A regional education authority is equipping the automation labs of its technical colleges and buys by open tender. Its students now learn joint coordinates and pick-and-place on a screen, because the industrial arms are too heavy to share a bench with. The labs need a small six-axis desktop robot arm that moves light things such as foam cubes and pens. Students must be able to see how each joint is driven, and to take the arm apart with hand tools.

The labs keep their own controllers, which stand apart from the arm. Each has three boxed stepper drivers of up to 2 A and three plug-in stepper drivers of up to 0.7 A, on one 24 V, 150 W supply. A lead meant for a plug-in driver must not fit a boxed one. The arm stands loose on a bench, indoors at 15 to 30 °C, in three-hour lessons with the current on.

The maker is a small builder of teaching equipment. It has lathes, a laser cutter, printers, small milling machines, a sheet-metal bench and an assembly room, and suppliers for castings, mouldings, extrusions, gears and electrical goods.

| Need | Target |
|---|---|
| Volume | 150 a year |
| Payload at the tool face | 0.1 kg |
| Reach, base axis to tool face | at least 280 mm |
| Height at full upward stretch | at most 450 mm |
| Standing area, without leads | at most 350 × 350 mm |
| Mass | at most 5 kg |
| Speed: base, shoulder, elbow | 60°/s |
| Speed: roll and pitch; tool | 90°/s; 180°/s |
| Travel: base, shoulder, elbow | ±100°, ±70°, 130° in all |
| Travel: roll, pitch, tool | ±100°, ±90°, endless |
| Return to a taught point | within 2 mm |

The designer's answer:

**Reach without a long lever**

The worst load is the arm held level with 0.1 kg at the tool. If the shoulder stood over the base axis, the links alone would have to cover the reach. I set the shoulder 47 mm ahead of that axis instead, which adds reach and no shoulder torque. The upper arm is 110 mm. The roll axis lies 26 mm above the elbow and the wrist centre is 117.5 mm along it, with the tool face 38 mm further on. From elbow to tool face that is √(155.5² + 26²) = 158 mm.

At the shoulder the payload asks 0.1 × 9.81 × 0.268 = 0.26 N m. With the arm's own weight I estimate 1.2 N m. To reach as far without the offset, the links would have to be 18 % longer, and the torque would be at least 1.4 N m.

**Torque with less play**

Direct drive fails at the shoulder. A 57 mm stepper of 1.9 N m runs safely at about 60 % of that, 1.14 N m, and needs 2.8 A for it, where the drivers stop at 2 A. A planetary gearhead with 1° of play would let the tool shift by 268 × 0.0175 = 4.7 mm, against 2 mm allowed. Toothed belts of 2 mm pitch have less play, and students can see them work.

The shoulder gets 30:120 teeth. At 0.9 A it has 0.6 × 1.9 × 0.9/2.8 × 4 = 1.47 N m against 1.2. On the same wheels, a 42 mm motor at full current would give 0.6 × 0.4 × 4 = 0.96 N m, too little. A 20-tooth pinion would raise that to 1.44 N m, but the motor would need its full 1.5 A and run hotter than I want in PETG. The current is held at 0.9 A so that an overloaded motor slips before the belt jumps: 0.61 N m on a 9.55 mm pitch radius is 64 N, or 7 N per mm of the 9 mm belt.

The other axes, running torque against need:
- Base, 30:144: 1.76 N m. Gravity asks nothing, and starting the level arm in 0.2 s takes about 0.3.
- Elbow, 42 mm motor at 1 A, 20:100: 0.80 against an estimated 0.36.
- Roll, 28 mm motor at 0.55 A, 20:56: 0.079 against 0.04.
- Pitch, the same motor, 20:42: 0.059 against 0.04.
- Tool, 20 mm motor at 0.3 A, direct: 0.009. A 0.1 kg load may sit only 9 mm off the tool axis when that axis is level.

No motor turns faster than 60 × 5 = 300°/s, or 50 rpm, where a stepper keeps most of its torque.

**Heavy motors low and behind**

The shoulder motor, 0.95 kg, lies across the turret's tail, 54.5 mm behind the base axis, and balances part of the arm. The base motor is the same type. It is larger than its axis needs, but it is one stock item fewer and its weight sits at the back of the base. The elbow motor lies only 35.5 mm from the shoulder axis and drives up through the arm past two idlers. At the elbow itself, its 0.28 kg would add 0.28 × 9.81 × 0.0745 = 0.2 N m, most of the shoulder's spare torque.

**A narrow base with splayed feet**

The base is two 250 × 100 mm plates, 20 mm apart. With the arm out sideways, about 1.2 kg hangs some 155 mm from the base axis. On the plates alone that tips with 1.2 × 9.81 × 0.105 = 1.2 N m, while the remaining 2.7 kg holds down with 2.7 × 9.81 × 0.05 = 1.3 N m plus the shoulder motor's share. That is too close. Two front feet move the tipping edge to about 105 mm from the axis: 0.6 N m against 2.8. A base plate as wide as the feet would also do it, but would fill the bench and add weight.

The turret turns on two 25 × 37 mm bearings, 20 mm apart between centres. The arm's 1.8 N m loads each with 1.8/0.020 = 90 N, little for their size.

**Wires on the axes**

Loops of cable outside the joints would snag over 200° of base travel. All joints that wires cross are hollow, so the wires only twist. Twelve wires pass the 6 mm bore of the far elbow pivot, sixteen the 8 mm bore of the near shoulder pivot and twenty the base spindle. The retainer under the spindle narrows to 10.5 mm and has flush screws, because it turns over the wires where they bend into the base's duct.

The pivots are short stainless stubs, one each side, so that the space between stays free for wires. Torque does not rely on their press fits. At the shoulder, two 3 mm dowels 30 mm apart take 2.44/0.030 = 81 N each at the slip torque.

**What each process asks of the shapes**

There are 29 different shaped plastic links, wheels and covers, and 150 sets a year do not justify 29 moulds. Milled aluminium has twice the density: doubling the forearm's 0.1 kg of structure alone adds about 0.1 × 9.81 × 0.165 = 0.16 N m at the shoulder. So these pieces are printed, in PETG, because PLA softens near the 60 °C that I expect at the motors. The separate wheels print with their teeth upright. Bearing seats are bored after printing and stub bores are reamed.

The base plates are flat and are cut by laser from 4 mm acetal. The stubs are turned in 303 stainless. The base and roll spindles, with their sleeves and rings, are turned aluminium. Motors, pinions, belts, idlers, bearings, dowels and screws are bought.

**Building and servicing it**

The wrist goes into the forearm, the forearm into the elbow block, and the upper arm is built round the elbow. The arm then stands in the turret on tongued bearing blocks. Base, roll and pitch belts are endless. The shoulder and elbow belts would be trapped by the frame, so they are cut lengths, threaded in and bound tooth in tooth by a cable tie on the wheel. Either can then be changed without pulling bearings. Sliding motors set the tension, and an idler does so at the base. Wires are threaded with their contacts on and clicked into the plugs last. The wrist motors' plugs are 6.5 mm wide and the others 8 mm, both keyed, so the small leads mate with no boxed driver once the controllers have the matching keyed sockets. Each arm comes with its six, marked by joint, for the lab to wire to its drivers.

**Check against the brief**

- Volume: to be tested. No piece needs a mould, but three arms a week are 93 prints, and the printers' hours are not yet counted.
- Payload: not yet shown. The shoulder has only 1.47/1.2 = 1.2 times what it needs, and the 1.2 N m is an estimate for the arm at rest: 0.25 kg of denser prints at the elbow would use up the spare 0.27 N m. The moment must be worked out from weighed prints, with the start added, and the links lightened if it is too much. The pitch axis needs the load's centre within (0.059 − 0.04)/0.98 = 0.019 m of the tool face, and the tool axis needs it within 9 mm of its own line.
- Reach: met, 47 + 110 cos 10° + 158 = 313 mm with the shoulder at its 80° limit, against 280.
- Height: met, 133 + 268 = 401 mm, or about 403 mm with the flange's edge, against 450.
- Standing area: met, at most 292 × 314 mm over the whole swing of the feet, against 350 × 350.
- Mass: met on an estimate of 3.8 kg. Denser prints could bring it to 4.3 kg, still inside 5.
- Speeds: to be tested under load; the torques above should suffice.
- Travel: base ±120°, shoulder ±80°, roll ±120°, pitch ±100° and tool endless are met, against ±100°, ±70°, ±100°, ±90° and endless. The elbow has 150° with the forearm unrolled, against 130°. Rolled by only 14°, the forearm touches the arm's cross block in the last 3° of the fold. Larger roll angles are to be tested, and the controller must limit the fold.
- Supply and drivers: met but for the keyed leads. The highest settings are 1 A and 0.55 A, against 2 A and 0.7 A, and all axes together stay under 4.2 × 1.41 × 24 = 142 W. The keyed leads are missed until their sockets are chosen and listed and the labs agree to fit them.
- Drives in view: met. Under a closed cover only the pitch wheel and the belt's end would show, in the fork. Two slots in the forearm cover, 17 × 4 mm, therefore follow the belt's runs from the fork to about 9 mm short of the pinion's hole. Even if the strip between them, 12 mm wide and 5 mm thick, held the wrist and its load of 1.8 N alone, over 40 mm it would bend by only 1.8 × 40³/(3 × 2000 × 125) = 0.15 mm, with 2000 N/mm² for PETG.
- Hand tools: met for taking the links apart; pressed pivots stay in their prints.
- Three-hour lessons: to be tested. I estimate the wrist motors at under 60 °C.
- Return within 2 mm: to be tested, and in doubt. The wheels' grooves are 0.3 mm wider than the belt's teeth. Where friction doesn't hold the belt, that gives 0.3 × 313/45.8 = 2.05 mm at the tool from the base alone, so the grooves must be narrowed first.

Some weak spots stay open. There are no brakes, so the arm sinks when current is cut, perhaps onto a student's hand. It should be folded to rest first, but a power cut leaves no time for that. The wiring counts on a relay in the controller that shorts the shoulder and elbow motors when the stop button drops it. The brief names none, so a safe sink is missed so far. Before release the labs' controllers must be shown to have one that also drops out with the 24 V, or the arm must bring it in a box of its own. For that box it has to be worked out where it takes its 24 V, and how the drivers are cut before its contacts part them from the motors, which could destroy them. How slowly the loaded arm then sinks is to be tested. There are no encoders or home switches, so students set the start pose by hand and a lost step goes unnoticed. At the base, 0.4° of error in that pose moves the tool by 313 × 0.007 = 2.2 mm. Points taught before a restart need home switches or locating pins, which the arm doesn't have yet. At the shoulder the tied belt ends must carry 64 N and, on top of it, the pull that tensioning leaves in the slack run; this is to be tested. The model has no relay box, and the six sockets for the controller are not drawn or listed in it.

design.py (build123d, millimetres) builds the pieces and their assembly, and ends with product, the parts list, where each made piece names the folder of its shop programs. Its other words: bodies: what moves as one, the first standing still; joins: how the copies of a body hold; joints: a tree, each at 0 in the pose drawn; couples: gears, screws, belts and cables; cables: drawn only; order: each copy with the way it comes from, and how far; show: about six seconds of the product at work; yearly: how many are made in a year; spec: the ratings, loads, sizes and flows of such a product; drives: what moves each axis; tools: tool points with their payload. Part 1 of 3:

FILE: design.py
"""Six-axis desktop arm: printed links, six stepper motors, five toothed belts."""

import math

from build123d import *


# Axes. The arm reaches toward -x; each link is drawn in its own frame, with its axis at the origin.
SHOULDER = (-47, 133)  # x, z of axis 2 on the turret
UPPER_ARM = 110  # axis 2 to axis 3
ROLL_OFFSET = 26  # axis 3 to axis 4
FOREARM = 117.5  # axis 3 to the wrist centre
YAW, LEAN, LIFT, ROLL = -14, 30, 17, -14

# Fits and fasteners
PLAY = 0.3  # round a printed pilot
PRESS, LIGHT_PRESS = 0.08, 0.04  # a bearing over its bored seat; the light fit is for thin walls and for seats that lie across the layers
STUB_PRESS = {"shoulder": 0.05, "elbow": 0.04}  # a stub over its reamed bore: 0.5 % of strain, which PETG bears for good
END_FLOAT = 0.2  # at the second bearing of a pair, so that nothing is clamped through the balls
REAMING = 0.2  # left on the diameter by the drill
DOWEL, DOWEL_PRESS, DOWEL_ROOM = (3, 16), 0.02, 2  # ISO 2338: across, long; tight in one print, with room beyond its end in the other
PIN_SLOT, DOWEL_PLAY = 1, 0.2  # the second dowel or peg of a pair has so much more room toward the first; a dowel's push fit across its slot
TONGUE, TONGUE_PLAY = (12, 4), 0.4  # wide, high; keys a bearing block into the piece that it stands on, until the side plate's screws fix it
LEAD_IN, DEBURR = 0.4, 0.25
CLEAR = {2: 2.4, 2.5: 2.9, 3: 3.4, 4: 4.5}
COARSE = {2: 0.4, 2.5: 0.45, 3: 0.5, 4: 0.7}
PAN = {2: (4, 1.6), 2.5: (5, 2.1), 3: (5.6, 2.4), 4: (8, 3.1)}  # ISO 7045 head: across, high
SUNK = {3: 6.72, 4: 8.96}  # ISO 10642 head
NUT = {2: (4, 1.6), 3: (5.5, 2.4), 4: (7, 3.2), 10: (16, 5)}  # across flats, high
WASHER = {2.5: (2.7, 8, 0.8), 3: (3.2, 9, 0.8), 4: (4.3, 12, 1)}  # DIN 9021
LOW_HEAD = (8, 1.5)  # of an ultra-low M4 screw
TOOTHED_WASHER = (7.8, 0.6)  # captive on an M4 K-lock nut
INSERT = {3: 4, 4: 6}  # length of the heat-set inserts
COUNTERBORE = 6.4  # for an M3 pan head
BEARINGS = {"6805": (25, 37, 7, 28.8), "6900": (10, 22, 6, 13.8), "688": (8, 16, 5, 10.6),
            "6800": (10, 19, 5, 12.9), "6702": (15, 21, 4, 17)}  # bore, outside, width, inner ring
SEATS = {size: round(outside - (LIGHT_PRESS if size in ("688", "6800") else PRESS), 2) for size, (_, outside, *_) in BEARINGS.items()}

# Steppers, to the NEMA 23, 17, 11 and 8 faces: frame, length, hole square, screw, pilot, its height, shaft, its length
STEPPERS = {57: (56.4, 76, 47.14, 4, 38.1, 1.6, 8, 24), 42: (42, 40, 31, 3, 22, 2, 5, 24),
            28: (28, 30, 23, 2.5, 22, 2, 5, 20), 20: (20, 34, 16, 2, 15, 1.5, 4, 22)}
MOTOR_FLANGE = 5  # of the 57 mm frame
MOTOR_RELIEF = 4.9  # radius of the flutes behind its four holes
MOTOR_SEAMS, MOTOR_TIE_SCREWS = (10, 65), (50, 32)  # its end caps' seams, from the face; the pattern of the screws in its back
MOTOR_THREAD = {42: 5, 28: 3.5, 20: 5}  # depth of the tapped holes of the smaller frames
SHAFT_FLAT = 0.5
SOCKETS = {"XH": (17.4, 5.8, 7, 2.5), "PH": (13.9, 4.5, 6, 2)}  # JST six-way: wide, thick, high, pitch
COIL_PINS = (1, 3, 4, 6)  # one coil on pins 1 and 3, the other on 4 and 6
SERIES = {57: "XH", 42: "PH", 28: "PH"}
PLINTH = {57: 2.5, 28: 0}  # under a lying socket
SOCKET_WALL, PLUG_PROUD, PLUG_GRIP, SOCKET_FROM_BACK = 0.7, 2.5, 0.03, 7

# GT2 belts
PITCH, PITCH_LINE, TOOTH_DEPTH, BELT_BACK = 2, 0.254, 0.75, 0.65
BELT_TOOTH = (1.2, 0.7)  # wide at its root and at its tip
GROOVE_MOUTH, GROOVE_DEPTH, GROOVE_FLANK = 1.5, 0.85, (0.45, 1.2)  # a wheel's groove; depth and width where its flanks meet its round bottom
WIDE_BELT, NARROW_BELT = 9, 6
TEETH = {"base": (30, 144), "shoulder": (30, 120), "elbow": (20, 100), "roll": (20, 56), "pitch": (20, 42)}
PINIONS = {30: (8, 23, 10, 20, 19, 4), 20: (5, 16, 7, 16, 16, 3)}  # bore, flange, face, hub, length, set screw
PINION_FLANGE, SET_SCREW_FROM_END, SET_SCREW = 1, 3.7, 5
IDLERS = {4: (7, 13, 10), 3: (5.5, 12, 8)}  # by bore: hub, roller, face
IDLER_END = 0.5  # the hub stands so far beyond the roller
# The shoulder and elbow belts are cut lengths. Their ends stand up from the wheel tooth in tooth, and a cable tie binds them.
# Splice: its angle from the top of the wheel as posed, the height of the tie's middle over the belt, and how far each end leans over above the tie
SPLICES = {"shoulder": (20, 4, (-60, 50)), "elbow": (0, 2.2, (50, 85))}
BELT_END, STRAP, TIE_HEAD = 5, (2.5, 1), (4, 4.4)  # free length of an end; a cable tie's strap: wide, thick; its head: high, square

# Base
BASE_X, BASE_HALF, BASE_PLATE, BASE_GAP = (-70, 180), 50, 4, 20
DECK_UNDER = BASE_PLATE + BASE_GAP
DECK = DECK_UNDER + BASE_PLATE
CORNER_INSET = 8
CORNER_BOLTS = [(x, s * (BASE_HALF - CORNER_INSET)) for x in (BASE_X[0] + CORNER_INSET, BASE_X[1] - CORNER_INSET) for s in (-1, 1)]
FOOT_LENGTH, FOOT_SPLAY, FOOT_ROOT, FOOT_TIP, FOOT_RELIEF = 114, 19, 20, 5, 25
FOOT_SWING = 4  # each foot swings so far either way on its bolt; as drawn, both stand at one end of that
HOUSING_D, HOUSING_NECK, HOUSING_TOP, HOUSING_BORE, HOUSING_BOLTS = 72, 46, 43, 34.5, 60
HOUSING_MOUTH = 39  # under the lower bearing, with room for a driver on the retainer's screws
LOWER_BEARING_Z, UPPER_BEARING_Z = 16, 36
SPINDLE_END, SPINDLE_COLLAR, SPINDLE_FLANGE_Z, SPINDLE_TOP = 16.3, 28, (44, 50), 56
SPINDLE_FLANGE, SPINDLE_PILOT, SPINDLE_BORE, SPINDLE_BOLTS = 45.6, 20, 12, 36
RETAINER, RETAINER_BORE, RETAINER_BOLTS, RETAINER_TAP = 4, 10.5, 19, (7, 9.5)
SLEEVE_PLAY, HAND_HOLE = 0.1, 32  # the sleeve on the spindle; the way to the retainer and the wires from below
BASE_DOWELS, BASE_DOWEL_Z = [(0, -35), (0, 35)], 42  # carry the yaw torque from wheel to core
WHEEL_POCKETS, WHEEL_SPOKE = (54, 81), 9  # between these diameters under the base wheel
DUCT_HALF, DUCT_EAVES = 6, 10  # gabled wire duct between the plates
REAR_WINDOWS, REAR_WALL = [(44, 83), (97, 108), (121, 155)], 4  # from x to x, each side of the duct
RELIEF_TIE = [(174, -4.5), (174, 4.5)]  # holes for the tie that takes a pull on the leads
BASE_MOTOR, MOUNT_TOP, MOUNT_SIZE, MOUNT_ROOF = (138, 0), 56, (62, 64), 4
BASE_PINION_Z, BASE_WHEEL_Z, BASE_BELT_Z = 49.7, 37, 43.5
TENSION_SCREWS, TENSION_IDLER, TENSION_SLIDE = [(90, -37), (90, -23)], (74, -7.7), 10
TENSION_R, TENSION_TOP = 7, 38

# Turret
TURRET_HALF, PLATE = 54, 3  # inner face and thickness of the side plates
TURRET_X, TURRET_BOTTOM, TURRET_TAIL_TOP, TURRET_TOP, TURRET_CHIN = (-67, 85), 53, 115, 152, 10
EAR_REAR, CHEEK_IN, CHEEK_TOP = -27, 47, 113
PLATE_EDGE = 0.6  # chamfer round the side plates
CORE_REAR, CORE_KNEE, CORE_CREST, CORE_FLOOR = 19, 77, (-42, 105), 59
CORE_TUB = (-44, -43, 44)  # front, near side, far side
CORE_SCREWS = [(x, z) for z in (61, 91) for x in (-36, -10, 11)]
CHIN_SCREW, SPARE_HOLE = (-57, 61), (-57, 91)
CHIN_NUTS = (-41.5, 27)  # y of the faces that the two captive nuts bear on
TIE_POCKETS = [(3, 73), (8, 90)]  # y, z
EAR_SQUARE, EAR_WINDOW = 25, 20.5
SHOULDER_MOTOR, SHOULDER_MOTOR_Y, MOTOR_SLIDE = (54.5, 84), 28, 4
SHOULDER_PINION_Y, SHOULDER_BELT_Y, CRADLE_WALL = 30, 36, 3
TAIL_FRONT, TAIL_IN = 23.5, -35
BOSS_AT, BOSS_SIZE, BOSS_SCREW = (52.5, 84), (43, 38), (66, 84)
HOOK_TIP, HOOK_TOP, HOOK_ROOT, HOOK_WALL = 12, 125.5, 52, 3
GUIDE_TOP, GUIDE_TIP, GUIDE_HOLE, GUIDE_TROUGH = 146, (7, 125), (-11, 131), 3.5

# Upper arm: z runs from the shoulder to the elbow
ARM_NEAR, ARM_FAR = -39, 24  # inner faces of the side plates
ARM_EDGE = [(17, -14), (26.3, 50), (14, 126)]  # the arc of the plates' rear edge
HUB_TOP, HUB_SCREWS = 13.5, (22, 16)
HUB_SPIGOT = 16  # centres the near plate, which lifts off over the stub's collar
HUB_DOWELS, HUB_DOWEL_Y = [(-15, 0), (15, 0)], 17  # carry the shoulder's torque from wheel to plate and hub
STUB_IN, STUB_COLLAR_Y, STUB_OUT, STUB_COLLAR, STUB_BORE = 20, (42, 48), 56, 13, 8
ELBOW_MOTOR, ELBOW_MOTOR_Y, ELBOW_SLIDE, MOTOR_PLATE_HALF = (0, 35.5), -22, 2, 22.5
ELBOW_PINION_Y, ELBOW_BELT_Y = -24.5, -29
BRIDGE_Z, BRIDGE_HALF, SWING_R, SWING_HALF = (59, 92), 23, 46, 17
IDLER_SCREWS, IDLER_NUT_Y = [(-15, 65), (15, 65)], -21.5
BRIDGE_POST = [(BRIDGE_HALF, 72), (14.5, 72), (20, 80), (BRIDGE_HALF, 80)]  # over each idler, outside the belt
BRIDGE_WEB = [(6, BRIDGE_Z[0]), (6, 67), (11, 75.5)]  # between the belt's runs
CAP_SQUARE, CAP_LOWER_SCREWS = 16, [(-15, 85), (15, 85)]
CAP_OUTLINE, CAP, CAP_SEAT, CAP_WINDOW = [(10, 72), (24.4, 82), (14, 126)], 4.5, 2.5, 11
STRIP_END, STRIP = 16, 4
ELBOW_STUB, ELBOW_STUB_BORE, ELBOW_STUB_Y = 30, 6, (-18, 3)  # length, bore, where the inner ends stand
ELBOW_COLLAR = (14.5, 16)  # along the stub
WIRE_SLOT = (54, 22, 8)  # in the far plate: height, length, width

# Elbow: the forearm leaves toward -x
ELBOW_FRONT, ELBOW_WEB_REAR, ELBOW_REAR, BARREL_R = -7, 14, 28, 18.5
ELBOW_Y, ELBOW_CHEEK, ELBOW_WHEEL_FACE = (-24.5, 18.5), (-15, 39), -33.5
ELBOW_WHEEL_SCREWS = [(-1, 10.5), (10, 2), (3, -10)]
ELBOW_DOWEL, ELBOW_DOWEL_Y, WHEEL_MARK = (0, 21), -14, 6.5  # a ring on the wheel's face marks the dowel under it
ROLL_MOTOR, ROLL_PLATE, ROLL_PLATE_HALF, SMALL_SLIDE = (0, -21.6), 3, 16, 2
ROLL_PINION_X, ROLL_BELT_X = -8.8, -13.3
REAR_BEARING_X, ROLL_SPACER, ROLL_COLLAR, NUT_ROOM = 15, (10.2, 12.8, 1.5), 12, 24
ROLL_SPINDLE_X, ROLL_FLANGE_X, ROLL_FLANGE, ROLL_BOLTS, ROLL_BORE = (-20, 28), (-11.5, -8.5), 29, 21, 6.5
ROLL_THREAD, ROLL_RELIEF = 0.75, (9, 19.5, 21.5)  # pitch; relief's diameter, from, to

# Forearm: on the roll axis, x counted from the elbow
FORE_REAR, FORE_HALF, FORE_Y, CHEEK = -35, 16, (-20.5, 18.5), 5
ROOT_CONE_X, ROOT_TEETH_X, ROOT_BLEND = (-37.5, -28), -24, 3.5
FORK_X, SCOOP_TIP, SCOOP_R, SCOOP_ANGLE, BELT_ROOM = (-97, -94.5), -80, 24, 17, 12
PITCH_MOTOR, PITCH_MOTOR_Y, PITCH_WALL, BAY_X, NOTCH = (-63, 0), 8, 2.5, (-78.5, -47.5), (-41, 8.5)
PITCH_PINION_Y, PITCH_BELT_Y = 10.6, 14.85
CLAMP_PLATE, CLAMP_WINDOW = 1, 18
VENT, VENT_PATTERN, TIE_SLOTS = 6, (22, 14.5), [(-40, -2), (-40, 5)]
RIDGE_TOP, RIDGE_HALF, TUNNEL = -25, 8, (3.3, 6.4)
TIE_BOLT, TIE_NUT_Y = (-88.5, 0), -13
COVER_SCREWS, COVER_PEGS = [(-43, -9), (-43, 9)], [(-42.5, 0), (-82.5, 0)]  # the rear peg stands in a slot
PEG, PEG_HOLE = 3, 3  # across; its hole's depth
WRIST_WINDOW, FORE_CORNER, VENTS_AT, DRIVER = 19, 3.5, (-62, -1.5), 5
BELT_WINDOWS = (-93, -80), 4  # slots in the cover over the pitch belt's runs: x of their ends' centres, width
MARK, TICK = (0.6, 0.4), 2  # an engraved line: wide, deep; length of the wrist's zero ticks

# Wrist and flange: x counted from the wrist centre
WRIST_OUTLINE, WRIST_Y = [(-19, 15.5), (-2.5, 19.5), (11.5, 16)], (-15, 11.5)
WRIST_WHEEL_Y, WRIST_STUB_Y, WRIST_COLLAR, WRIST_BORE = 18, (-20, 22.5), 16.6, 6.5
WRIST_MOUTH = 2  # radius where the wires leave the stub
WRIST_FIT = 0.02  # its journals over their bearings: light enough to prise the cover off
TOOL_MOTOR_X = -16
WRIST_VENTS = [(x, y) for x in (-8, 3.5) for y in (-5, 5)]
TOOL_FACE, TOOL_D, TOOL_DISC, TOOL_HUB, TOOL_LENGTH = -38, 23, 3.5, 16, 10.5
TOOL_HOLES, TOOL_SLIT, TOOL_CLAMP, TOOL_JAWS, TOOL_TURN = 18.6, 1, (4.8, 7), (3.2, -4.2), 20
TOOL_PILOT = 2.1  # for a tool's four thread-forming 2.5 mm screws

# Wiring
WIRE, THICK_WIRE = 1.2, 1.5  # AWG 26 and AWG 22
LEAD_PLUGS = {"Lead plug": (16, 8, 5), "Small lead plug": (12, 6.5, 4)}  # for the boxed drivers and the plug-in ones
TIE_BORE, HANK_BORE = 6.6, 11

SUB = Mode.SUBTRACT
STANDING = (Align.CENTER, Align.CENTER, Align.MIN)
X, Y, Z = Vector(1, 0, 0), Vector(0, 1, 0), Vector(0, 0, 1)


# Drawing aids. A spot across x is (y, z), across y it is (x, z), across z it is (x, y).
def place(axis, spot, at, way=1):
    """A place on the line through spot, with its z along the axis or against it."""
    point = {"x": (at, *spot), "y": (spot[0], at, spot[1]), "z": (*spot, at)}[axis]
    return Plane(point, x_dir=Y if axis == "x" else X, z_dir={"x": X, "y": Y, "z": Z}[axis] * way).location


def side(y):
    """The plane of a side view; its sketches are extruded toward -y."""
    return Plane.XZ.offset(-y)


def grid(centre, wide, high=None):
    return [(centre[0] + i * wide / 2, centre[1] + j * (high or wide) / 2) for i in (-1, 1) for j in (-1, 1)]


def ring(d, count, start=0, centre=(0, 0)):
    turns = [math.radians(start + k * 360 / count) for k in range(count)]
    return [(centre[0] + d / 2 * math.cos(t), centre[1] + d / 2 * math.sin(t)) for t in turns]


def bosses(axis, spots, d, start, end, mode=Mode.ADD):
    with Locations(*[place(axis, spot, min(start, end)) for spot in spots]):
        Cylinder(d / 2, abs(end - start), align=STANDING, mode=mode)


def holes(axis, spots, d, start, end):
    bosses(axis, spots, d, start, end, SUB)


def countersinks(axis, spots, d, mouth, way, depth):
    with Locations(*[place(axis, spot, mouth, way) for spot in spots]):
        Cone(d / 2, d / 2 - depth, depth, align=STANDING, mode=SUB)


def sink(axis, spots, screw, mouth, way):
    """Seats for countersunk heads."""
    countersinks(axis, spots, SUNK[screw], mouth, way, (SUNK[screw] - CLEAR[screw]) / 2)


def seat(axis, spot, d, mouth, floor):
    """A bore with a lead-in at its mouth."""
    holes(axis, [spot], d, mouth, floor)
    countersinks(axis, [spot], d + 2 * LEAD_IN, mouth, math.copysign(1, floor - mouth), LEAD_IN)


def insert_holes(axis, spots, screw, mouth, floor):
    holes(axis, spots, screw + 1, mouth, floor)


def dowel_holes(axis, spots, mouth, end, tight):
    """The tight hole stops the dowel on the step where its reaming ends; the other is a push fit and runs on past the dowel's end."""
    way, d = math.copysign(1, end - mouth), DOWEL[0] - DOWEL_PRESS * tight
    holes(axis, spots, d, mouth, end)
    holes(axis, spots, DOWEL[0] - REAMING * tight, end, end + way * DOWEL_ROOM)
    countersinks(axis, spots, d + 2 * LEAD_IN, mouth, way, LEAD_IN)


def pin_slot(axis, spot, wide, mouth, floor):
    """For the second pin of a pair. The slot points at the link's origin, in line with the first pin, so that their distance may scatter."""
    plane, turn = Plane(place(axis, spot, mouth, math.copysign(1, floor - mouth))), math.degrees(math.atan2(spot[1], spot[0]))
    for width, depth, taper in ((wide, abs(floor - mouth), 0), (wide + 2 * LEAD_IN, LEAD_IN, 45)):
        with BuildSketch(plane) as slot:
            SlotCenterToCenter(PIN_SLOT, width, rotation=turn)
        extrude(slot.sketch, depth, taper=taper, mode=SUB)


def nut_pockets(axis, spots, screw, mouth, floor):
    with BuildSketch(*[Plane(place(axis, spot, min(mouth, floor))) for spot in spots]) as pockets:
        RegularPolygon((NUT[screw][0] + PLAY) / 2, 6, major_radius=False, rotation=30)
    extrude(pockets.sketch, abs(floor - mouth), mode=SUB)


def block(xs, ys, zs, mode=Mode.ADD):
    with Locations((min(xs), min(ys), min(zs))):
        Box(*(abs(b - a) for a, b in (xs, ys, zs)), align=Align.MIN, mode=mode)


def tongue(x, z, ys, mode=Mode.ADD):
    """A key that hangs from the height z, or the notch that takes it."""
    wide, high = (size + TONGUE_PLAY * (mode == SUB) for size in TONGUE)
    with BuildSketch(side(max(ys))) as key:
        with Locations((x, z - high / 2)):
            Rectangle(wide, high)
        if mode != SUB:
            chamfer(key.vertices().group_by(Axis.Y)[0], 1)
    extrude(key.sketch, abs(ys[1] - ys[0]), mode=mode)


def both_sides(half):
    """An outline from its half on the +x side."""
    return [*half, *[(-x, z) for x, z in half[::-1]]]


def nearest(shapes, *points):
    return [shapes.sort_by_distance(point)[0] for point in points]


def tip_r(teeth):
    """Outside radius of a GT2 wheel."""
    return teeth * PITCH / math.tau - PITCH_LINE


def groove():
    """A GT2 groove about the x axis, with its mouth at x = 0: 0.3 wider and 0.1 deeper than the belt's tooth."""
    depth, wide = GROOVE_FLANK
    with BuildSketch() as gap:
        with BuildLine():
            bottom = ThreePointArc((-depth, wide / 2), (-GROOVE_DEPTH, 0), (-depth, -wide / 2))
            Polyline(bottom @ 1, (depth / 2, (wide - 3 * GROOVE_MOUTH) / 4), (depth / 2, (3 * GROOVE_MOUTH - wide) / 4), bottom @ 0)
        make_face()
    return gap.sketch


def cut_teeth(axis, teeth, start, end):
    with BuildSketch(Plane(place(axis, ORIGIN, min(start, end)))) as grooves:
        with PolarLocations(tip_r(teeth), teeth):
            add(groove())
    extrude(grooves.sketch, abs(end - start), mode=SUB)


def belt_runs(wheels, out=0):
    """Start, end and direction of each straight run. Wheels go anticlockwise; one on the belt's back has a negative radius."""
    runs = []
    for (a, ra), (b, rb) in zip(wheels, wheels[1:] + wheels[:1]):
        span = Vector(b) - Vector(a)
        turn = math.atan2(span.Y, span.X) - math.asin((rb - ra) / span.length)
        along, left = Vector(math.cos(turn), math.sin(turn)), Vector(-math.sin(turn), math.cos(turn))
        runs.append((Vector(a) - left * (ra + out), Vector(b) - left * (rb + out), along))
    return runs


def belt_length(wheels):
    """Pitch length, in whole teeth."""
    runs, length = belt_runs(wheels, PITCH_LINE), 0
    for (_, r), (_, _, before), (start, end, along) in zip(wheels, runs[-1:] + runs[:-1], runs):
        turn = math.atan2(before.cross(along).Z, before.dot(along)) * math.copysign(1, r) % math.tau
        length += (end - start).length + turn * abs(r + PITCH_LINE)
    return PITCH * round(length / PITCH)


def on_back(bore):
    return -(IDLERS[bore][1] / 2 + BELT_BACK)


ORIGIN, ELBOW_AXIS, WRIST_AXIS, ROLL_AXIS = (0, 0), (0, UPPER_ARM), (-FOREARM, 0), (0, ROLL_OFFSET)
RADII = {joint: [tip_r(n) for n in pair] for joint, pair in TEETH.items()}
# Each belt is drawn tensioned, with travel left both ways in the slots of its motor or idler
BELTS = {"base": [(ORIGIN, RADII["base"][1]), (TENSION_IDLER, on_back(4)), (BASE_MOTOR, RADII["base"][0])],
         "shoulder": [(SHOULDER, RADII["shoulder"][1]), (SHOULDER_MOTOR, RADII["shoulder"][0])],
         "elbow": [(ELBOW_AXIS, RADII["elbow"][1]), (IDLER_SCREWS[0], on_back(3)), (ELBOW_MOTOR, RADII["elbow"][0]), (IDLER_SCREWS[1], on_back(3))],
         "roll": [(ROLL_AXIS, RADII["roll"][1]), (ROLL_MOTOR, RADII["roll"][0])],
         "pitch": [(WRIST_AXIS, RADII["pitch"][1]), (PITCH_MOTOR, RADII["pitch"][0])]}
BASE_MOTOR_BOLTS = grid(BASE_MOTOR, STEPPERS[57][2])
BASE_BOLTS = CORNER_BOLTS + ring(HOUSING_BOLTS, 4, 45)
TURRET_BOLTS, RETAINER_SCREWS, ROLL_SCREWS = ring(SPINDLE_BOLTS, 4, 45), ring(RETAINER_BOLTS, 3, 60), ring(ROLL_BOLTS, 3, 90)
EAR_SCREWS, TAIL_SCREWS = grid(SHOULDER, EAR_SQUARE), grid(SHOULDER_MOTOR, STEPPERS[57][2])
ARM_HUB_SCREWS, CAP_SCREWS = grid(ORIGIN, *HUB_SCREWS), grid(ELBOW_AXIS, CAP_SQUARE)
ELBOW_MOTOR_SCREWS, ROLL_MOTOR_SCREWS = grid(ELBOW_MOTOR, STEPPERS[42][2]), grid(ROLL_MOTOR, STEPPERS[28][2])
PITCH_MOTOR_SCREWS, TOOL_MOTOR_SCREWS = grid(PITCH_MOTOR, STEPPERS[28][2]), grid(ORIGIN, STEPPERS[20][2])
TURRET_OUT, NEAR_OUT, FAR_OUT = TURRET_HALF + PLATE, ARM_NEAR - PLATE, ARM_FAR + PLATE
ELBOW_BEARING = BEARINGS["688"][2]
IDLER_Y = (ELBOW_BELT_Y - IDLERS[3][2] / 2 - IDLER_END, ELBOW_BELT_Y + IDLERS[3][2] / 2 + IDLER_END)
BELT_WIDTHS = {joint: WIDE_BELT if joint in ("base", "shoulder") else NARROW_BELT for joint in BELTS}


# Base
def make_lower_plate():
    with BuildPart() as plate:
        with BuildSketch():
            with Locations((sum(BASE_X) / 2, 0)):
                RectangleRounded(BASE_X[1] - BASE_X[0], 2 * BASE_HALF, 1.5)
        extrude(amount=BASE_PLATE)
        holes("z", BASE_BOLTS, CLEAR[4], 0, BASE_PLATE)
        sink("z", BASE_BOLTS, 4, 0, 1)
        holes("z", [ORIGIN], HAND_HOLE, 0, BASE_PLATE)
    return plate.part


def make_upper_plate():
    with BuildPart() as plate:
        with BuildSketch():
            with Locations((sum(BASE_X) / 2, 0)):
                RectangleRounded(BASE_X[1] - BASE_X[0], 2 * BASE_HALF, 1.5)
            Circle(HOUSING_NECK / 2 + PLAY, mode=SUB)
        extrude(amount=BASE_PLATE)
        holes("z", BASE_BOLTS + BASE_MOTOR_BOLTS + TENSION_SCREWS, CLEAR[4], 0, BASE_PLATE)
        holes("z", RELIEF_TIE, CLEAR[3], 0, BASE_PLATE)
    return plate.part


def foot(way):
    """The foot on the -y side, or its mirror image. Its notches take the plates' corners and keep it splayed."""
    tip = (-FOOT_LENGTH * math.sin(math.radians(FOOT_SPLAY)), -FOOT_LENGTH * math.cos(math.radians(FOOT_SPLAY)))
    corner = -CORNER_INSET - PLAY
    with BuildPart() as leg:
        with BuildSketch():
            Circle(FOOT_ROOT)
            with Locations(tip):
                Circle(FOOT_TIP)
            Polygon(*[p for run in belt_runs([(ORIGIN, FOOT_ROOT), (tip, FOOT_TIP)]) for p in run[:2]], align=None)
        extrude(amount=DECK)
        chamfer(leg.edges().group_by(Axis.Z)[-1], 0.8)
        with BuildSketch(Plane.XY, Plane.XY.offset(DECK_UNDER)):
            for swing in (-FOOT_SWING, FOOT_SWING):
                with Locations(Rot(0, 0, swing) * Pos(corner, corner)):
                    Rectangle(2 * FOOT_ROOT, 2 * FOOT_ROOT, align=Align.MIN)
        extrude(amount=BASE_PLATE, mode=SUB)
        holes("z", [ORIGIN], 2 * FOOT_RELIEF, 0, BASE_PLATE)
        holes("z", [ORIGIN], CLEAR[4], 0, DECK)
        holes("z", [tip], 4, DECK - 1, DECK)
        if way > 0:
            mirror(about=Plane.XZ, mode=Mode.REPLACE)
    return leg.part


def make_near_foot():
    return foot(-1)


def make_far_foot():
    return foot(1)


def duct():
    with BuildSketch(Plane.YZ) as section:
        Polygon(*both_sides([(DUCT_HALF, BASE_PLATE), (DUCT_HALF, DUCT_EAVES), (1, DUCT_EAVES + DUCT_HALF - 1)]), align=None)
    return section.sketch


def make_rear_block():
    half = [(BASE_X[1], BASE_HALF), (86, BASE_HALF), (68, 24), (20, 24)]
    inside = [(x + REAR_WALL, y - REAR_WALL) for x, y in half]
    with BuildPart() as spacer:
        with BuildSketch(Plane.XY.offset(BASE_PLATE)) as plan:
            Polygon(*half, *[(x, -y) for x, y in half[::-1]], align=None)
            fillet(nearest(plan.vertices(), *[(x, s * y) for x, y in half[1:3] for s in (-1, 1)]), 16)
            fillet(plan.vertices().group_by(Axis.X)[-1], 1.5)
            Circle(HOUSING_D / 2 + PLAY, mode=SUB)
        extrude(amount=BASE_GAP)
        with BuildSketch(Plane.XY.offset(BASE_PLATE)):
            for start, end in REAR_WINDOWS:
                with Locations(((start + end) / 2, 0)):
                    Rectangle(end - start, 2 * BASE_HALF)
            Polygon(*inside, *[(x, -y) for x, y in inside[::-1]], align=None, mode=Mode.INTERSECT)
            Rectangle(2 * BASE_X[1], 2 * (DUCT_HALF + REAR_WALL), mode=SUB)
        extrude(amount=BASE_GAP, mode=SUB)
        extrude(duct(), BASE_X[1], dir=X, mode=SUB)
        holes("z", CORNER_BOLTS[2:] + BASE_MOTOR_BOLTS + TENSION_SCREWS, CLEAR[4], BASE_PLATE, DECK_UNDER)
        holes("z", RELIEF_TIE, CLEAR[3], BASE_PLATE, DECK_UNDER)
        nut_pockets("z", BASE_MOTOR_BOLTS + TENSION_SCREWS, 4, DECK_UNDER, DECK_UNDER - NUT[4][1] - PLAY)
    return spacer.part


def make_bearing_housing():
    width = BEARINGS["6805"][2]
    with BuildPart() as housing:
        bosses("z", [ORIGIN], HOUSING_D, BASE_PLATE, DECK_UNDER)
        bosses("z", [ORIGIN], HOUSING_NECK, DECK_UNDER, HOUSING_TOP)
        chamfer(housing.edges().group_by(Axis.Z)[-1], LEAD_IN)
        holes("z", [ORIGIN], HOUSING_BORE, BASE_PLATE, HOUSING_TOP)
        holes("z", [ORIGIN], HOUSING_MOUTH, BASE_PLATE, LOWER_BEARING_Z - LEAD_IN)
        seat("z", ORIGIN, SEATS["6805"], LOWER_BEARING_Z - LEAD_IN, LOWER_BEARING_Z + width + END_FLOAT)
        seat("z", ORIGIN, SEATS["6805"], HOUSING_TOP, UPPER_BEARING_Z)
        extrude(duct(), HOUSING_D, dir=X, mode=SUB)
        holes("z", BASE_BOLTS[4:], CLEAR[4], BASE_PLATE, DECK_UNDER)
    return housing.part


def turned(profile):
    """The half section of a piece that is turned about z, from (diameter, z)."""
    with BuildSketch(Plane.XZ) as section:
        Polygon(*[(d / 2, z) for d, z in profile], align=None)
    return section.sketch


def deburr(bore, start, end):
    """Breaks both mouths of a bore that wires run through."""
    for mouth, way in ((start, 1), (end, -1)):
        countersinks("z", [ORIGIN], bore + 2 * DEBURR, mouth, way, DEBURR)


def make_base_spindle():
    journal, (under, over), c = BEARINGS["6805"][0], SPINDLE_FLANGE_Z, LEAD_IN
    with BuildPart() as spindle:
        revolve(turned([(SPINDLE_BORE, SPINDLE_END), (journal - 2 * c, SPINDLE_END), (journal, SPINDLE_END + c), (journal, HOUSING_TOP),
                        (SPINDLE_COLLAR, HOUSING_TOP), (SPINDLE_COLLAR, under), (SPINDLE_FLANGE, under), (SPINDLE_FLANGE, over - c),
                        (SPINDLE_FLANGE - 2 * c, over), (SPINDLE_PILOT, over), (SPINDLE_PILOT, SPINDLE_TOP - c),
                        (SPINDLE_PILOT - 2 * c, SPINDLE_TOP), (SPINDLE_BORE, SPINDLE_TOP)]), Axis.Z)
        deburr(SPINDLE_BORE, SPINDLE_END, SPINDLE_TOP)
        holes("z", TURRET_BOLTS, 4, under, over)
        for d, depth in zip((3, 3 - COARSE[3]), RETAINER_TAP):
            holes("z", RETAINER_SCREWS, d, SPINDLE_END, SPINDLE_END + depth)
    return spindle.part


def make_base_sleeve():
    """Stands between the two inner rings, so that the retainer clamps a solid stack."""
    bore, _, width, inner = BEARINGS["6805"]
    return make_ring(bore + SLEEVE_PLAY, inner, LOWER_BEARING_Z + width, UPPER_BEARING_Z, -LEAD_IN)


def make_retainer():
    """It turns over the wires where they bend into the duct, so its screws lie flush."""
    under = LOWER_BEARING_Z - RETAINER
    with BuildPart() as retainer:
        bosses("z", [ORIGIN], SPINDLE_COLLAR, under, LOWER_BEARING_Z)
        holes("z", [ORIGIN], RETAINER_BORE, under, LOWER_BEARING_Z)
        deburr(RETAINER_BORE, under, LOWER_BEARING_Z)
        holes("z", RETAINER_SCREWS, CLEAR[3], under, LOWER_BEARING_Z)
        sink("z", RETAINER_SCREWS, 3, under, 1)
    return retainer.part


def make_base_wheel():
    r, (_, over), teeth_from = RADII["base"][1], SPINDLE_FLANGE_Z, BASE_WHEEL_Z + 2
    with BuildPart() as wheel:
        revolve(turned([(HOUSING_NECK + 2, BASE_WHEEL_Z), (2 * r + 3, BASE_WHEEL_Z), (2 * r + 3, teeth_from - 1.5), (2 * r, teeth_from),
                        (2 * r, TURRET_BOTTOM - 1), (2 * r - 1, TURRET_BOTTOM), (SPINDLE_PILOT + PLAY, TURRET_BOTTOM), (SPINDLE_PILOT + PLAY, over),
                        (HOUSING_NECK + 2, over)]), Axis.Z)
        cut_teeth("z", TEETH["base"][1], teeth_from, TURRET_BOTTOM)
        with BuildSketch(Plane.XY.offset(BASE_WHEEL_Z)) as pockets:
            Circle(WHEEL_POCKETS[1] / 2)
            Circle(WHEEL_POCKETS[0] / 2, mode=SUB)
            for turn in (0, 90):
                Rectangle(2 * r, WHEEL_SPOKE, rotation=turn, mode=SUB)
            fillet(pockets.vertices(), 3)
        extrude(amount=over - BASE_WHEEL_Z, mode=SUB)
        holes("z", TURRET_BOLTS, CLEAR[4], over, TURRET_BOTTOM)
        dowel_holes("z", BASE_DOWELS, TURRET_BOTTOM, BASE_DOWEL_Z, tight=True)
    return wheel.part


def make_motor_mount():
    front, middle = BASE_MOTOR[0] - MOUNT_SIZE[0] / 2, BASE_MOTOR[0]
    with BuildPart() as mount:
        with BuildSketch(Plane.XY.offset(DECK)):
            with Locations(BASE_MOTOR):
                RectangleRounded(*MOUNT_SIZE, 2)
        extrude(amount=MOUNT_TOP - DECK)
        chamfer(mount.edges().group_by(Axis.Z)[-1], 0.6)
        with BuildSketch(Plane.XY.offset(DECK)):  # the belt's tunnel
            Polygon((front, -21), (middle, -13), (middle, 13), (front, 21), align=None)
        extrude(amount=MOUNT_TOP - MOUNT_ROOF - DECK, mode=SUB)
        seat("z", BASE_MOTOR, STEPPERS[57][4] + PLAY, MOUNT_TOP, DECK)
        holes("z", BASE_MOTOR_BOLTS, CLEAR[4], DECK, MOUNT_TOP)
    return mount.part


def make_tension_slide():
    """Carries the base belt's idler. Two screws in one slot guide it and clamp it."""
    (x, outer), (_, inner) = TENSION_SCREWS
    slot = inner - outer + TENSION_SLIDE
    with BuildPart() as slide:
        with BuildSketch(Plane.XY.offset(DECK)):
            SlotCenterPoint(((x + TENSION_IDLER[0]) / 2, (inner + TENSION_IDLER[1]) / 2), TENSION_IDLER, 2 * TENSION_R)
            with Locations((x, (inner + outer) / 2)):
                SlotCenterToCenter(slot, 2 * TENSION_R, rotation=90)
                SlotCenterToCenter(slot, CLEAR[4], rotation=90, mode=SUB)
        extrude(amount=TENSION_TOP - DECK)
        holes("z", [TENSION_IDLER], CLEAR[4], DECK, TENSION_TOP)
        nut_pockets("z", [TENSION_IDLER], 4, DECK, DECK + 2 + NUT[4][1])
    return slide.part


# Turret
def make_turret_core():
    front, (tub_front, tub_near, tub_far), (nut_flats, nut_high) = TURRET_X[0], CORE_TUB, NUT[4]
    lower_run = belt_runs(BELTS["shoulder"], 3)[0]
    with BuildPart() as core:
        with BuildSketch(side(TURRET_HALF)) as outline:
            Polygon((front, TURRET_BOTTOM), (CORE_REAR, TURRET_BOTTOM), (CORE_REAR, CHEEK_TOP), (front, CHEEK_TOP), align=None)
            fillet(nearest(outline.vertices(), (front, TURRET_BOTTOM)), TURRET_CHIN)
        extrude(amount=2 * TURRET_HALF)
        with BuildSketch(side(CHEEK_IN)):  # the slope under the arm
            Polygon((front, CORE_KNEE), CORE_CREST, (CORE_REAR, CORE_CREST[1]), (CORE_REAR, CHEEK_TOP), (front, CHEEK_TOP), align=None)
        extrude(amount=2 * CHEEK_IN, mode=SUB)
        with BuildSketch(side(CHEEK_IN)):  # room for the shoulder wheel and its belt
            with Locations(SHOULDER):
                Circle(RADII["shoulder"][1] + 5)
            Polygon(lower_run[0], lower_run[1], (SHOULDER_MOTOR[0], SHOULDER[1]), SHOULDER, align=None)
        extrude(amount=CHEEK_IN - FAR_OUT, mode=SUB)
        block((tub_front, CORE_REAR), (tub_near, tub_far), (CORE_FLOOR, CHEEK_TOP), SUB)
        seat("z", ORIGIN, SPINDLE_PILOT + PLAY, TURRET_BOTTOM, CORE_FLOOR)
        holes("z", TURRET_BOLTS, CLEAR[4], TURRET_BOTTOM, CORE_FLOOR)
        dowel_holes("z", BASE_DOWELS[:1], TURRET_BOTTOM, CORE_FLOOR, tight=False)
        pin_slot("z", BASE_DOWELS[1], DOWEL[0] + DOWEL_PLAY, TURRET_BOTTOM, CORE_FLOOR)
        for way, nut_y in zip((-1, 1), CHIN_NUTS):
            tongue(SHOULDER[0], CHEEK_TOP, (way * CHEEK_IN, way * TURRET_HALF), SUB)
            insert_holes("y", CORE_SCREWS, 4, way * TURRET_HALF, way * (CHEEK_IN - 1))
            holes("y", [CHIN_SCREW], CLEAR[4], way * TURRET_HALF, nut_y - way * 6)
            block((front, CHIN_SCREW[0] + 4.3), (nut_y, nut_y - way * (nut_high + PLAY)),
                  (CHIN_SCREW[1] - (nut_flats + PLAY) / 2, CHIN_SCREW[1] + (nut_flats + PLAY) / 2), SUB)
        for y, z in TIE_POCKETS:
            block((front, front + 3 + max(z - CORE_KNEE, 0)), (y - 2, y + 2), (z - 3.5, z + 3.5), SUB)
        holes("y", [SPARE_HOLE], CLEAR[4], -TURRET_HALF, -CHEEK_IN - 2)
    return core.part


def make_turret_plate():
    front, rear = TURRET_X
    with BuildPart() as plate:
        with BuildSketch(side(PLATE)) as outline:
            Polygon((front, TURRET_BOTTOM), (rear, TURRET_BOTTOM), (rear, TURRET_TAIL_TOP), (EAR_REAR, TURRET_TAIL_TOP),
                    (EAR_REAR, TURRET_TOP), (front, TURRET_TOP), align=None)
            fillet(nearest(outline.vertices(), (front, TURRET_BOTTOM), (EAR_REAR, TURRET_TAIL_TOP)), TURRET_CHIN)
            fillet(nearest(outline.vertices(), (rear, TURRET_BOTTOM)), 4)
            fillet(nearest(outline.vertices(), (rear, TURRET_TAIL_TOP), (EAR_REAR, TURRET_TOP), (front, TURRET_TOP)), 2)
            with Locations(BOSS_AT):
                SlotOverall(BOSS_SIZE[0] + PLAY, BOSS_SIZE[1] + PLAY, mode=SUB)
            with Locations(*TAIL_SCREWS):  # the motor slides to tension its belt
                SlotCenterToCenter(MOTOR_SLIDE, CLEAR[4], mode=SUB)
        extrude(amount=PLATE)
        chamfer([edge for face in plate.faces().filter_by(Axis.Y) for edge in face.outer_wire().edges()], PLATE_EDGE)
        holes("y", CORE_SCREWS + [CHIN_SCREW, SPARE_HOLE], CLEAR[4], 0, PLATE)
        holes("y", EAR_SCREWS, CLEAR[3], 0, PLATE)
        holes("y", [SHOULDER], EAR_WINDOW, 0, PLATE)
    return plate.part


def shoulder_block(way):
    """Holds a shoulder bearing between its lip and the side plate. The one on the -y side carries the wire guide."""
    _, outside, width, _ = BEARINGS["6900"]
    with BuildPart() as holder:
        block((TURRET_X[0], EAR_REAR), (way * CHEEK_IN, way * TURRET_HALF), (CHEEK_TOP, TURRET_TOP))
        fillet(holder.edges().filter_by(Axis.Y).group_by(Axis.Z)[-1], 2)
        tongue(SHOULDER[0], CHEEK_TOP, (way * CHEEK_IN, way * TURRET_HALF))
        if way < 0:
            with BuildSketch(side(-CHEEK_IN)):
                Polygon((EAR_REAR, CHEEK_TOP), (GUIDE_TIP[0], CHEEK_TOP), GUIDE_TIP, (EAR_REAR, GUIDE_TOP), align=None)
            extrude(amount=TURRET_HALF - CHEEK_IN)
            with BuildSketch(side(GUIDE_TROUGH - TURRET_HALF)):  # the trough that the wires lie in
                with BuildLine():
                    arch = ThreePointArc((EAR_REAR, 129), (-10, 125.5), (GUIDE_TIP[0], GUIDE_TIP[1] - 2))
                    Polyline(arch @ 1, (GUIDE_TIP[0], CHEEK_TOP), (EAR_REAR, CHEEK_TOP), arch @ 0)
                make_face()
            extrude(amount=GUIDE_TROUGH, mode=SUB)
            holes("y", [GUIDE_HOLE], CLEAR[3], -CHEEK_IN, -TURRET_HALF)
        seat("y", SHOULDER, SEATS["6900"], way * TURRET_HALF, way * (TURRET_HALF - width))
        holes("y", [SHOULDER], outside - 2.5, way * CHEEK_IN, way * TURRET_HALF)
        insert_holes("y", EAR_SCREWS, 3, way * TURRET_HALF, way * CHEEK_IN)
    return holder.part


def make_near_shoulder_block():
    return shoulder_block(-1)


def make_far_shoulder_block():
    return shoulder_block(1)


def make_motor_cradle():
    with BuildPart() as cradle:
        block((TAIL_FRONT, TURRET_X[1] - 2), (SHOULDER_MOTOR_Y, TURRET_HALF), (TURRET_BOTTOM, TURRET_TAIL_TOP))
        fillet(cradle.edges().filter_by(Axis.Y), 2)
        with BuildSketch(side(TURRET_HALF)):  # ways for the belt's two runs
            for inner, outer in zip(belt_runs(BELTS["shoulder"], -2.5), belt_runs(BELTS["shoulder"], 3)):
                Polygon(inner[0], inner[1], outer[1], outer[0], align=None)
        extrude(amount=TURRET_HALF - SHOULDER_MOTOR_Y - CRADLE_WALL, mode=SUB)
        seat("y", SHOULDER_MOTOR, STEPPERS[57][4] + PLAY, SHOULDER_MOTOR_Y, TURRET_HALF)
        holes("y", TAIL_SCREWS, CLEAR[4], SHOULDER_MOTOR_Y, TURRET_HALF)
    return cradle.part


def fluted_frame(grow=0):
    """The section of a 57 mm motor behind its flange."""
    frame, _, square, *_ = STEPPERS[57]
    with BuildSketch() as section:
        Rectangle(frame + 2 * grow, frame + 2 * grow)
        with Locations(*grid(ORIGIN, square + frame / 2)):
            RectangleRounded(frame / 2 + 2 * (MOTOR_RELIEF - grow), frame / 2 + 2 * (MOTOR_RELIEF - grow), MOTOR_RELIEF - grow, mode=SUB)
    return section.sketch


def make_tail_block():
    """Cups the back of the shoulder motor; its hook leads the wires into the turret."""
    back, wide = SHOULDER_MOTOR_Y - STEPPERS[57][1], SOCKETS["XH"][0]
    with BuildPart() as tail:
        block((TAIL_FRONT, TURRET_X[1]), (-TURRET_HALF, TAIL_IN), (TURRET_BOTTOM, TURRET_TAIL_TOP))
        fillet(tail.edges().filter_by(Axis.Y), 2)
        with BuildSketch(side(-CHEEK_IN)):
            with BuildLine():
                under = HOOK_TOP - HOOK_WALL
                outer = TangentArc((HOOK_ROOT - 20, HOOK_TOP), (HOOK_ROOT, TURRET_TAIL_TOP), tangent=(1, 0))
                inner = TangentArc((HOOK_ROOT - 20, under), (HOOK_ROOT - 5, TURRET_TAIL_TOP), tangent=(1, 0))
                Line(outer @ 1, inner @ 1)
                Polyline(outer @ 0, (HOOK_TIP, HOOK_TOP), (HOOK_TIP, under - 2), (HOOK_TIP + HOOK_WALL, under - 2), (HOOK_TIP + HOOK_WALL, under), inner @ 0)
            make_face()
        extrude(amount=TURRET_HALF - CHEEK_IN)
        extrude(side(TAIL_IN) * Pos(*SHOULDER_MOTOR) * fluted_frame(PLAY), TAIL_IN - back + PLAY, mode=SUB)
        block((SHOULDER_MOTOR[0] - wide / 2 - 1, SHOULDER_MOTOR[0] + wide / 2 + 1), (-CHEEK_IN, TAIL_IN), (SHOULDER_MOTOR[1], TURRET_TAIL_TOP), SUB)
        insert_holes("y", TAIL_SCREWS, 4, -TURRET_HALF, -TURRET_HALF + 8)
        insert_holes("y", [BOSS_SCREW], 4, -TURRET_HALF, back)
    return tail.part


def make_boss():
    with BuildPart() as boss:
        with BuildSketch(side(-TURRET_HALF)):
            with Locations(BOSS_AT):
                SlotOverall(*BOSS_SIZE)
            with Locations(BOSS_SCREW):
                SlotCenterToCenter(MOTOR_SLIDE, CLEAR[4], mode=SUB)
        extrude(amount=PLATE)
    return boss.part


def make_shoulder_stub():
    journal, (under, over), c = BEARINGS["6900"][0], STUB_COLLAR_Y, LEAD_IN
    shank = journal + STUB_PRESS["shoulder"]
    with BuildPart() as stub:
        revolve(turned([(STUB_BORE, STUB_IN), (shank - 2 * c, STUB_IN), (shank, STUB_IN + c), (shank, under), (STUB_COLLAR, under), (STUB_COLLAR, over),
                        (journal, over), (journal, STUB_OUT - c), (journal - 2 * c, STUB_OUT), (STUB_BORE, STUB_OUT)]), Axis.Z)
        deburr(STUB_BORE, STUB_IN, STUB_OUT)
    return stub.part


# Upper arm
def arm_outline(bottom, top, half=30):
    """The side plates' outline between two heights."""
    with BuildSketch() as outline:
        with BuildLine():
            rear = ThreePointArc(*ARM_EDGE)
            front = ThreePointArc(*[(-x, z) for x, z in ARM_EDGE])
            Line(rear @ 0, front @ 0)
            Line(rear @ 1, front @ 1)
        make_face()
        with Locations((0, (bottom + top) / 2)):
            Rectangle(2 * half, top - bottom, mode=Mode.INTERSECT)
    return outline.sketch


def arm_plate(near):
    face = ARM_NEAR if near else FAR_OUT
    with BuildPart() as plate:
        with BuildSketch(side(face)):
            add(arm_outline(ARM_EDGE[0][1], ARM_EDGE[2][1]))
            if near:  # the elbow motor slides to tension its belt
                with Locations(*[(x, z + ELBOW_SLIDE) for x, z in ELBOW_MOTOR_SCREWS]):
                    SlotCenterToCenter(2 * ELBOW_SLIDE + 2, CLEAR[3], rotation=90, mode=SUB)
                with Locations(ELBOW_MOTOR):
                    SlotCenterToCenter(2 * ELBOW_SLIDE, PINIONS[20][3] + 1, rotation=90, mode=SUB)
            else:
                with Locations((0, WIRE_SLOT[0])):
                    SlotOverall(*WIRE_SLOT[1:], rotation=90, mode=SUB)
        extrude(amount=PLATE)
        holes("y", ARM_HUB_SCREWS + IDLER_SCREWS + CAP_SCREWS + CAP_LOWER_SCREWS, CLEAR[3], face, face - PLATE)
        if near:
            seat("y", ORIGIN, HUB_SPIGOT + PLAY, face, face - PLATE)
        else:
            holes("y", [ORIGIN], BEARINGS["6900"][0] + PLAY, face, face - PLATE)
            holes("y", HUB_DOWELS[:1], DOWEL[0], face, face - PLATE)
            pin_slot("y", HUB_DOWELS[1], DOWEL[0] + DOWEL_PLAY, face - PLATE, face)
        holes("y", [ELBOW_AXIS], BEARINGS["688"][3] + 2, face, face - PLATE)
    return plate.part


def make_near_arm_plate():
    return arm_plate(near=True)


def make_far_arm_plate():
    return arm_plate(near=False)


def make_arm_hub():
    with BuildPart() as hub:
        extrude(side(ARM_FAR) * arm_outline(ARM_EDGE[0][1], HUB_TOP), ARM_FAR - ARM_NEAR)
        bosses("y", [ORIGIN], HUB_SPIGOT, NEAR_OUT, ARM_NEAR)
        chamfer(hub.edges().group_by(Axis.Y)[0], LEAD_IN)
        block((-7, 30), (-STUB_IN, 12), (-6, HUB_TOP), SUB)  # the wires' way to the stub
        block((-WIRE_SLOT[2] / 2, WIRE_SLOT[2] / 2), (12, ARM_FAR), (6.8, HUB_TOP), SUB)
        seat("y", ORIGIN, BEARINGS["6900"][0], NEAR_OUT, -STUB_IN)
        seat("y", ORIGIN, BEARINGS["6900"][0] + PLAY, ARM_FAR, 12)
        insert_holes("y", ARM_HUB_SCREWS, 3, ARM_NEAR, ARM_NEAR + 7)
        insert_holes("y", ARM_HUB_SCREWS, 3, ARM_FAR, ARM_FAR - 9)
        dowel_holes("y", HUB_DOWELS, ARM_FAR, HUB_DOWEL_Y, tight=True)
    return hub.part


def make_shoulder_wheel():
    r, outer = RADII["shoulder"][1], STUB_COLLAR_Y[0]
    near, far = SHOULDER_BELT_Y - 5, SHOULDER_BELT_Y + 5
    with BuildPart() as wheel:
        with BuildSketch():
            Polygon((0, FAR_OUT), (19, FAR_OUT), (19, near - 2.5), (r + 2, near - 2.5), (r + 2, near - 2), (r, near), (r, far),
                    (r + 3, far), (r + 3, outer), (0, outer), align=None)
        revolve(axis=Axis.Y)
        cut_teeth("y", TEETH["shoulder"][1], near, far)
        seat("y", ORIGIN, BEARINGS["6900"][0], outer, FAR_OUT)
        holes("y", ARM_HUB_SCREWS, CLEAR[3], FAR_OUT, outer)
        sink("y", ARM_HUB_SCREWS, 3, outer, -1)
        dowel_holes("y", HUB_DOWELS[:1], FAR_OUT, HUB_DOWEL_Y + DOWEL[1], tight=False)
        pin_slot("y", HUB_DOWELS[1], DOWEL[0] + DOWEL_PLAY, FAR_OUT, HUB_DOWEL_Y + DOWEL[1] + DOWEL_ROOM)
    return wheel.part

def make_motor_plate():
    bottom, top = HUB_TOP + ELBOW_SLIDE / 2, BRIDGE_Z[0] - ELBOW_SLIDE
    with BuildPart() as plate:
        block((-MOTOR_PLATE_HALF, MOTOR_PLATE_HALF), (ARM_NEAR, ELBOW_MOTOR_Y), (bottom, top))
        chamfer(plate.edges().filter_by(Axis.Y), 1)
        seat("y", ELBOW_MOTOR, STEPPERS[42][4] + PLAY, ELBOW_MOTOR_Y, ARM_NEAR)
        block((-10, 10), (ARM_NEAR, ELBOW_PINION_Y), (ELBOW_MOTOR[1], top), SUB)  # the belt's way
        holes("y", ELBOW_MOTOR_SCREWS, CLEAR[3], ARM_NEAR, ELBOW_MOTOR_Y)
    return plate.part


def make_arm_bridge():
    """The upper cross block, hollowed for the roll motor's swing. Two posts and a web carry its near wall across the belt's bay,
    and take the clamp of the idlers' axle screws; the idlers' hubs have end float."""
    (bottom, top), half, (nut_flats, nut_high) = BRIDGE_Z, BRIDGE_HALF, NUT[3]
    wall, cheek = IDLER_Y[0] - END_FLOAT / 2, IDLER_Y[1] + END_FLOAT / 2
    with BuildPart() as bridge:
        extrude(side(ARM_FAR) * arm_outline(bottom, top, half), ARM_FAR - ARM_NEAR)
        holes("y", [ELBOW_AXIS], 2 * SWING_R, -SWING_HALF, SWING_HALF)
        with BuildSketch(side(cheek)):  # the bay
            with Locations((0, (bottom + top) / 2)):
                Rectangle(2 * half, top - bottom)
            Polygon(*BRIDGE_POST[::-1], align=None, mode=SUB)
            Polygon(*[(-x, z) for x, z in BRIDGE_POST], align=None, mode=SUB)
            Polygon(*both_sides(BRIDGE_WEB), align=None, mode=SUB)
        extrude(amount=cheek - wall, mode=SUB)
        block((-half, half), (cheek, -SWING_HALF), (BRIDGE_POST[-1][1], top), SUB)
        holes("y", [ELBOW_AXIS], 2 * (RADII["elbow"][1] + 2.4), ARM_NEAR + ELBOW_BEARING, -SWING_HALF)  # room for the wheel
        with BuildSketch(side(ARM_FAR)):  # room for the folded forearm
            Polygon((-half, 61), (-18.4, 76), (-18.4, top), (-half, top), align=None)
        extrude(amount=ARM_FAR - FORE_Y[0] + 1, mode=SUB)
        for ys in ((ARM_NEAR, wall), (SWING_HALF, ARM_FAR)):
            tongue(0, top, ys, SUB)
        holes("y", IDLER_SCREWS, CLEAR[3], ARM_NEAR, -SWING_HALF)
        for x, z in IDLER_SCREWS:  # the axles' nuts are pushed into slots from below
            block((x - nut_flats / 2, x + nut_flats / 2), (IDLER_NUT_Y, IDLER_NUT_Y + nut_high + PLAY), (bottom, z + 0.6 * nut_flats), SUB)
        insert_holes("y", CAP_LOWER_SCREWS, 3, ARM_NEAR, wall)
        insert_holes("y", IDLER_SCREWS + CAP_LOWER_SCREWS, 3, ARM_FAR, SWING_HALF)
    return bridge.part


def make_elbow_bearing_block():
    with BuildPart() as holder:
        extrude(side(ELBOW_BEARING) * arm_outline(BRIDGE_Z[1], ARM_EDGE[2][1]), ELBOW_BEARING)
        tongue(0, BRIDGE_Z[1], (0, ELBOW_BEARING))
        seat("y", ELBOW_AXIS, SEATS["688"], ELBOW_BEARING, 0)
        insert_holes("y", CAP_SCREWS, 3, 0, ELBOW_BEARING)
    return holder.part


def elbow_cap(strip):
    """Drawn on the -y side. The strip covers the hub of the elbow pinion."""
    (half, neck), screws = CAP_OUTLINE[0], CAP_SCREWS + CAP_LOWER_SCREWS
    with BuildPart() as cap:
        with BuildSketch(side(0)):
            Polygon(*both_sides(CAP_OUTLINE), align=None)
        extrude(amount=CAP)
        chamfer(cap.edges().group_by(Axis.Y)[0], 1.5)
        if strip:
            with BuildSketch(Plane.XY.offset(STRIP_END)):
                Polygon(*both_sides([(half, 0), (half, 1 - STRIP), (half - 1, -STRIP)]), align=None)
            extrude(amount=neck + 1.5 - STRIP_END)
            with BuildSketch(side(0)):
                with Locations((0, ELBOW_MOTOR[1] + 1)):
                    SlotCenterToCenter(2 * ELBOW_SLIDE + 1, STEPPERS[42][6] + 2, rotation=90)
            extrude(amount=STRIP, mode=SUB)
        holes("y", [ELBOW_AXIS], CAP_WINDOW, 0, -CAP)
        holes("y", screws, CLEAR[3], 0, -CAP)
        holes("y", screws, COUNTERBORE, -CAP_SEAT, -CAP)
        countersinks("y", screws, COUNTERBORE + 2 * LEAD_IN, -CAP, 1, LEAD_IN)
    return cap.part


def make_near_cap():
    return elbow_cap(strip=True)


def make_far_cap():
    return elbow_cap(strip=False)


# Elbow
def make_elbow_stub():
    (journal, _, _, collar), (under, over), c = BEARINGS["688"], ELBOW_COLLAR, LEAD_IN
    shank = journal + STUB_PRESS["elbow"]
    with BuildPart() as stub:
        revolve(turned([(ELBOW_STUB_BORE, 0), (shank - 2 * c, 0), (shank, c), (shank, under), (collar, under), (collar, over),
                        (journal, over), (journal, ELBOW_STUB - c), (journal - 2 * c, ELBOW_STUB), (ELBOW_STUB_BORE, ELBOW_STUB)]), Axis.Z)
        deburr(ELBOW_STUB_BORE, 0, ELBOW_STUB)
    return stub.part


def make_elbow_block():
    (near, far), (_, outside, width, _), (frame, _, _, screw, pilot, *_) = ELBOW_Y, BEARINGS["6800"], STEPPERS[28]
    motor_top, collar_seat = ROLL_MOTOR[1] + (frame + SMALL_SLIDE) / 2 + PLAY, ELBOW_STUB_Y[1] + ELBOW_COLLAR[0]
    with BuildPart() as elbow:
        bosses("x", [ROLL_AXIS], 2 * BARREL_R, ELBOW_FRONT, ELBOW_REAR)
        fillet(elbow.edges().group_by(Axis.X)[-1], 6)
        block((ELBOW_FRONT, ELBOW_WEB_REAR), (near, far), (motor_top, ROLL_OFFSET))
        with BuildSketch(side(0)) as shoulder:
            Polygon((ELBOW_FRONT, 0), (ELBOW_WEB_REAR, 0), (ELBOW_WEB_REAR, ELBOW_CHEEK[1] - 3), (1, ELBOW_CHEEK[1]), (ELBOW_FRONT, ELBOW_CHEEK[1]), align=None)
            fillet(nearest(shoulder.vertices(), (ELBOW_WEB_REAR, ELBOW_CHEEK[1])), 5)
        extrude(amount=-near)
        block((ELBOW_FRONT, ELBOW_WEB_REAR), (near, 1 - ROLL_PLATE_HALF), (ELBOW_CHEEK[0], 0))  # carries the wheel
        with BuildSketch(Plane.YZ.offset(ELBOW_FRONT)):  # the roll motor slides on this plate to tension its belt
            with Locations(ROLL_MOTOR):
                RectangleRounded(2 * ROLL_PLATE_HALF, 2 * ROLL_PLATE_HALF + 4, 3)
                SlotCenterToCenter(SMALL_SLIDE, pilot + PLAY, rotation=90, mode=SUB)
            with Locations(*ROLL_MOTOR_SCREWS):
                SlotCenterToCenter(SMALL_SLIDE, CLEAR[screw], rotation=90, mode=SUB)
        extrude(amount=ROLL_PLATE)
        holes("x", [ROLL_AXIS], outside - 2.5, ELBOW_FRONT, ELBOW_REAR)
        seat("x", ROLL_AXIS, SEATS["6800"], ELBOW_FRONT, ELBOW_FRONT + width)
        holes("x", [ROLL_AXIS], NUT_ROOM, REAR_BEARING_X + width, ELBOW_REAR)
        seat("x", ROLL_AXIS, SEATS["6800"], REAR_BEARING_X + width, REAR_BEARING_X - END_FLOAT)
        holes("y", [ORIGIN], BEARINGS["688"][3] + 1, far, collar_seat)
        holes("y", [ORIGIN], BEARINGS["688"][0], near, far)
        for mouth, way in ((near, 1), (collar_seat, -1)):
            countersinks("y", [ORIGIN], BEARINGS["688"][0] + 2 * LEAD_IN, mouth, way, LEAD_IN)
        block((-3.5, ELBOW_WEB_REAR), (-12, ELBOW_STUB_Y[1] - 1), (-4.5, 5), SUB)  # the wires' way to the far stub
        insert_holes("y", ELBOW_WHEEL_SCREWS, 3, near, near + 7)
        dowel_holes("y", [ELBOW_DOWEL], near, ELBOW_DOWEL_Y, tight=True)
    return elbow.part
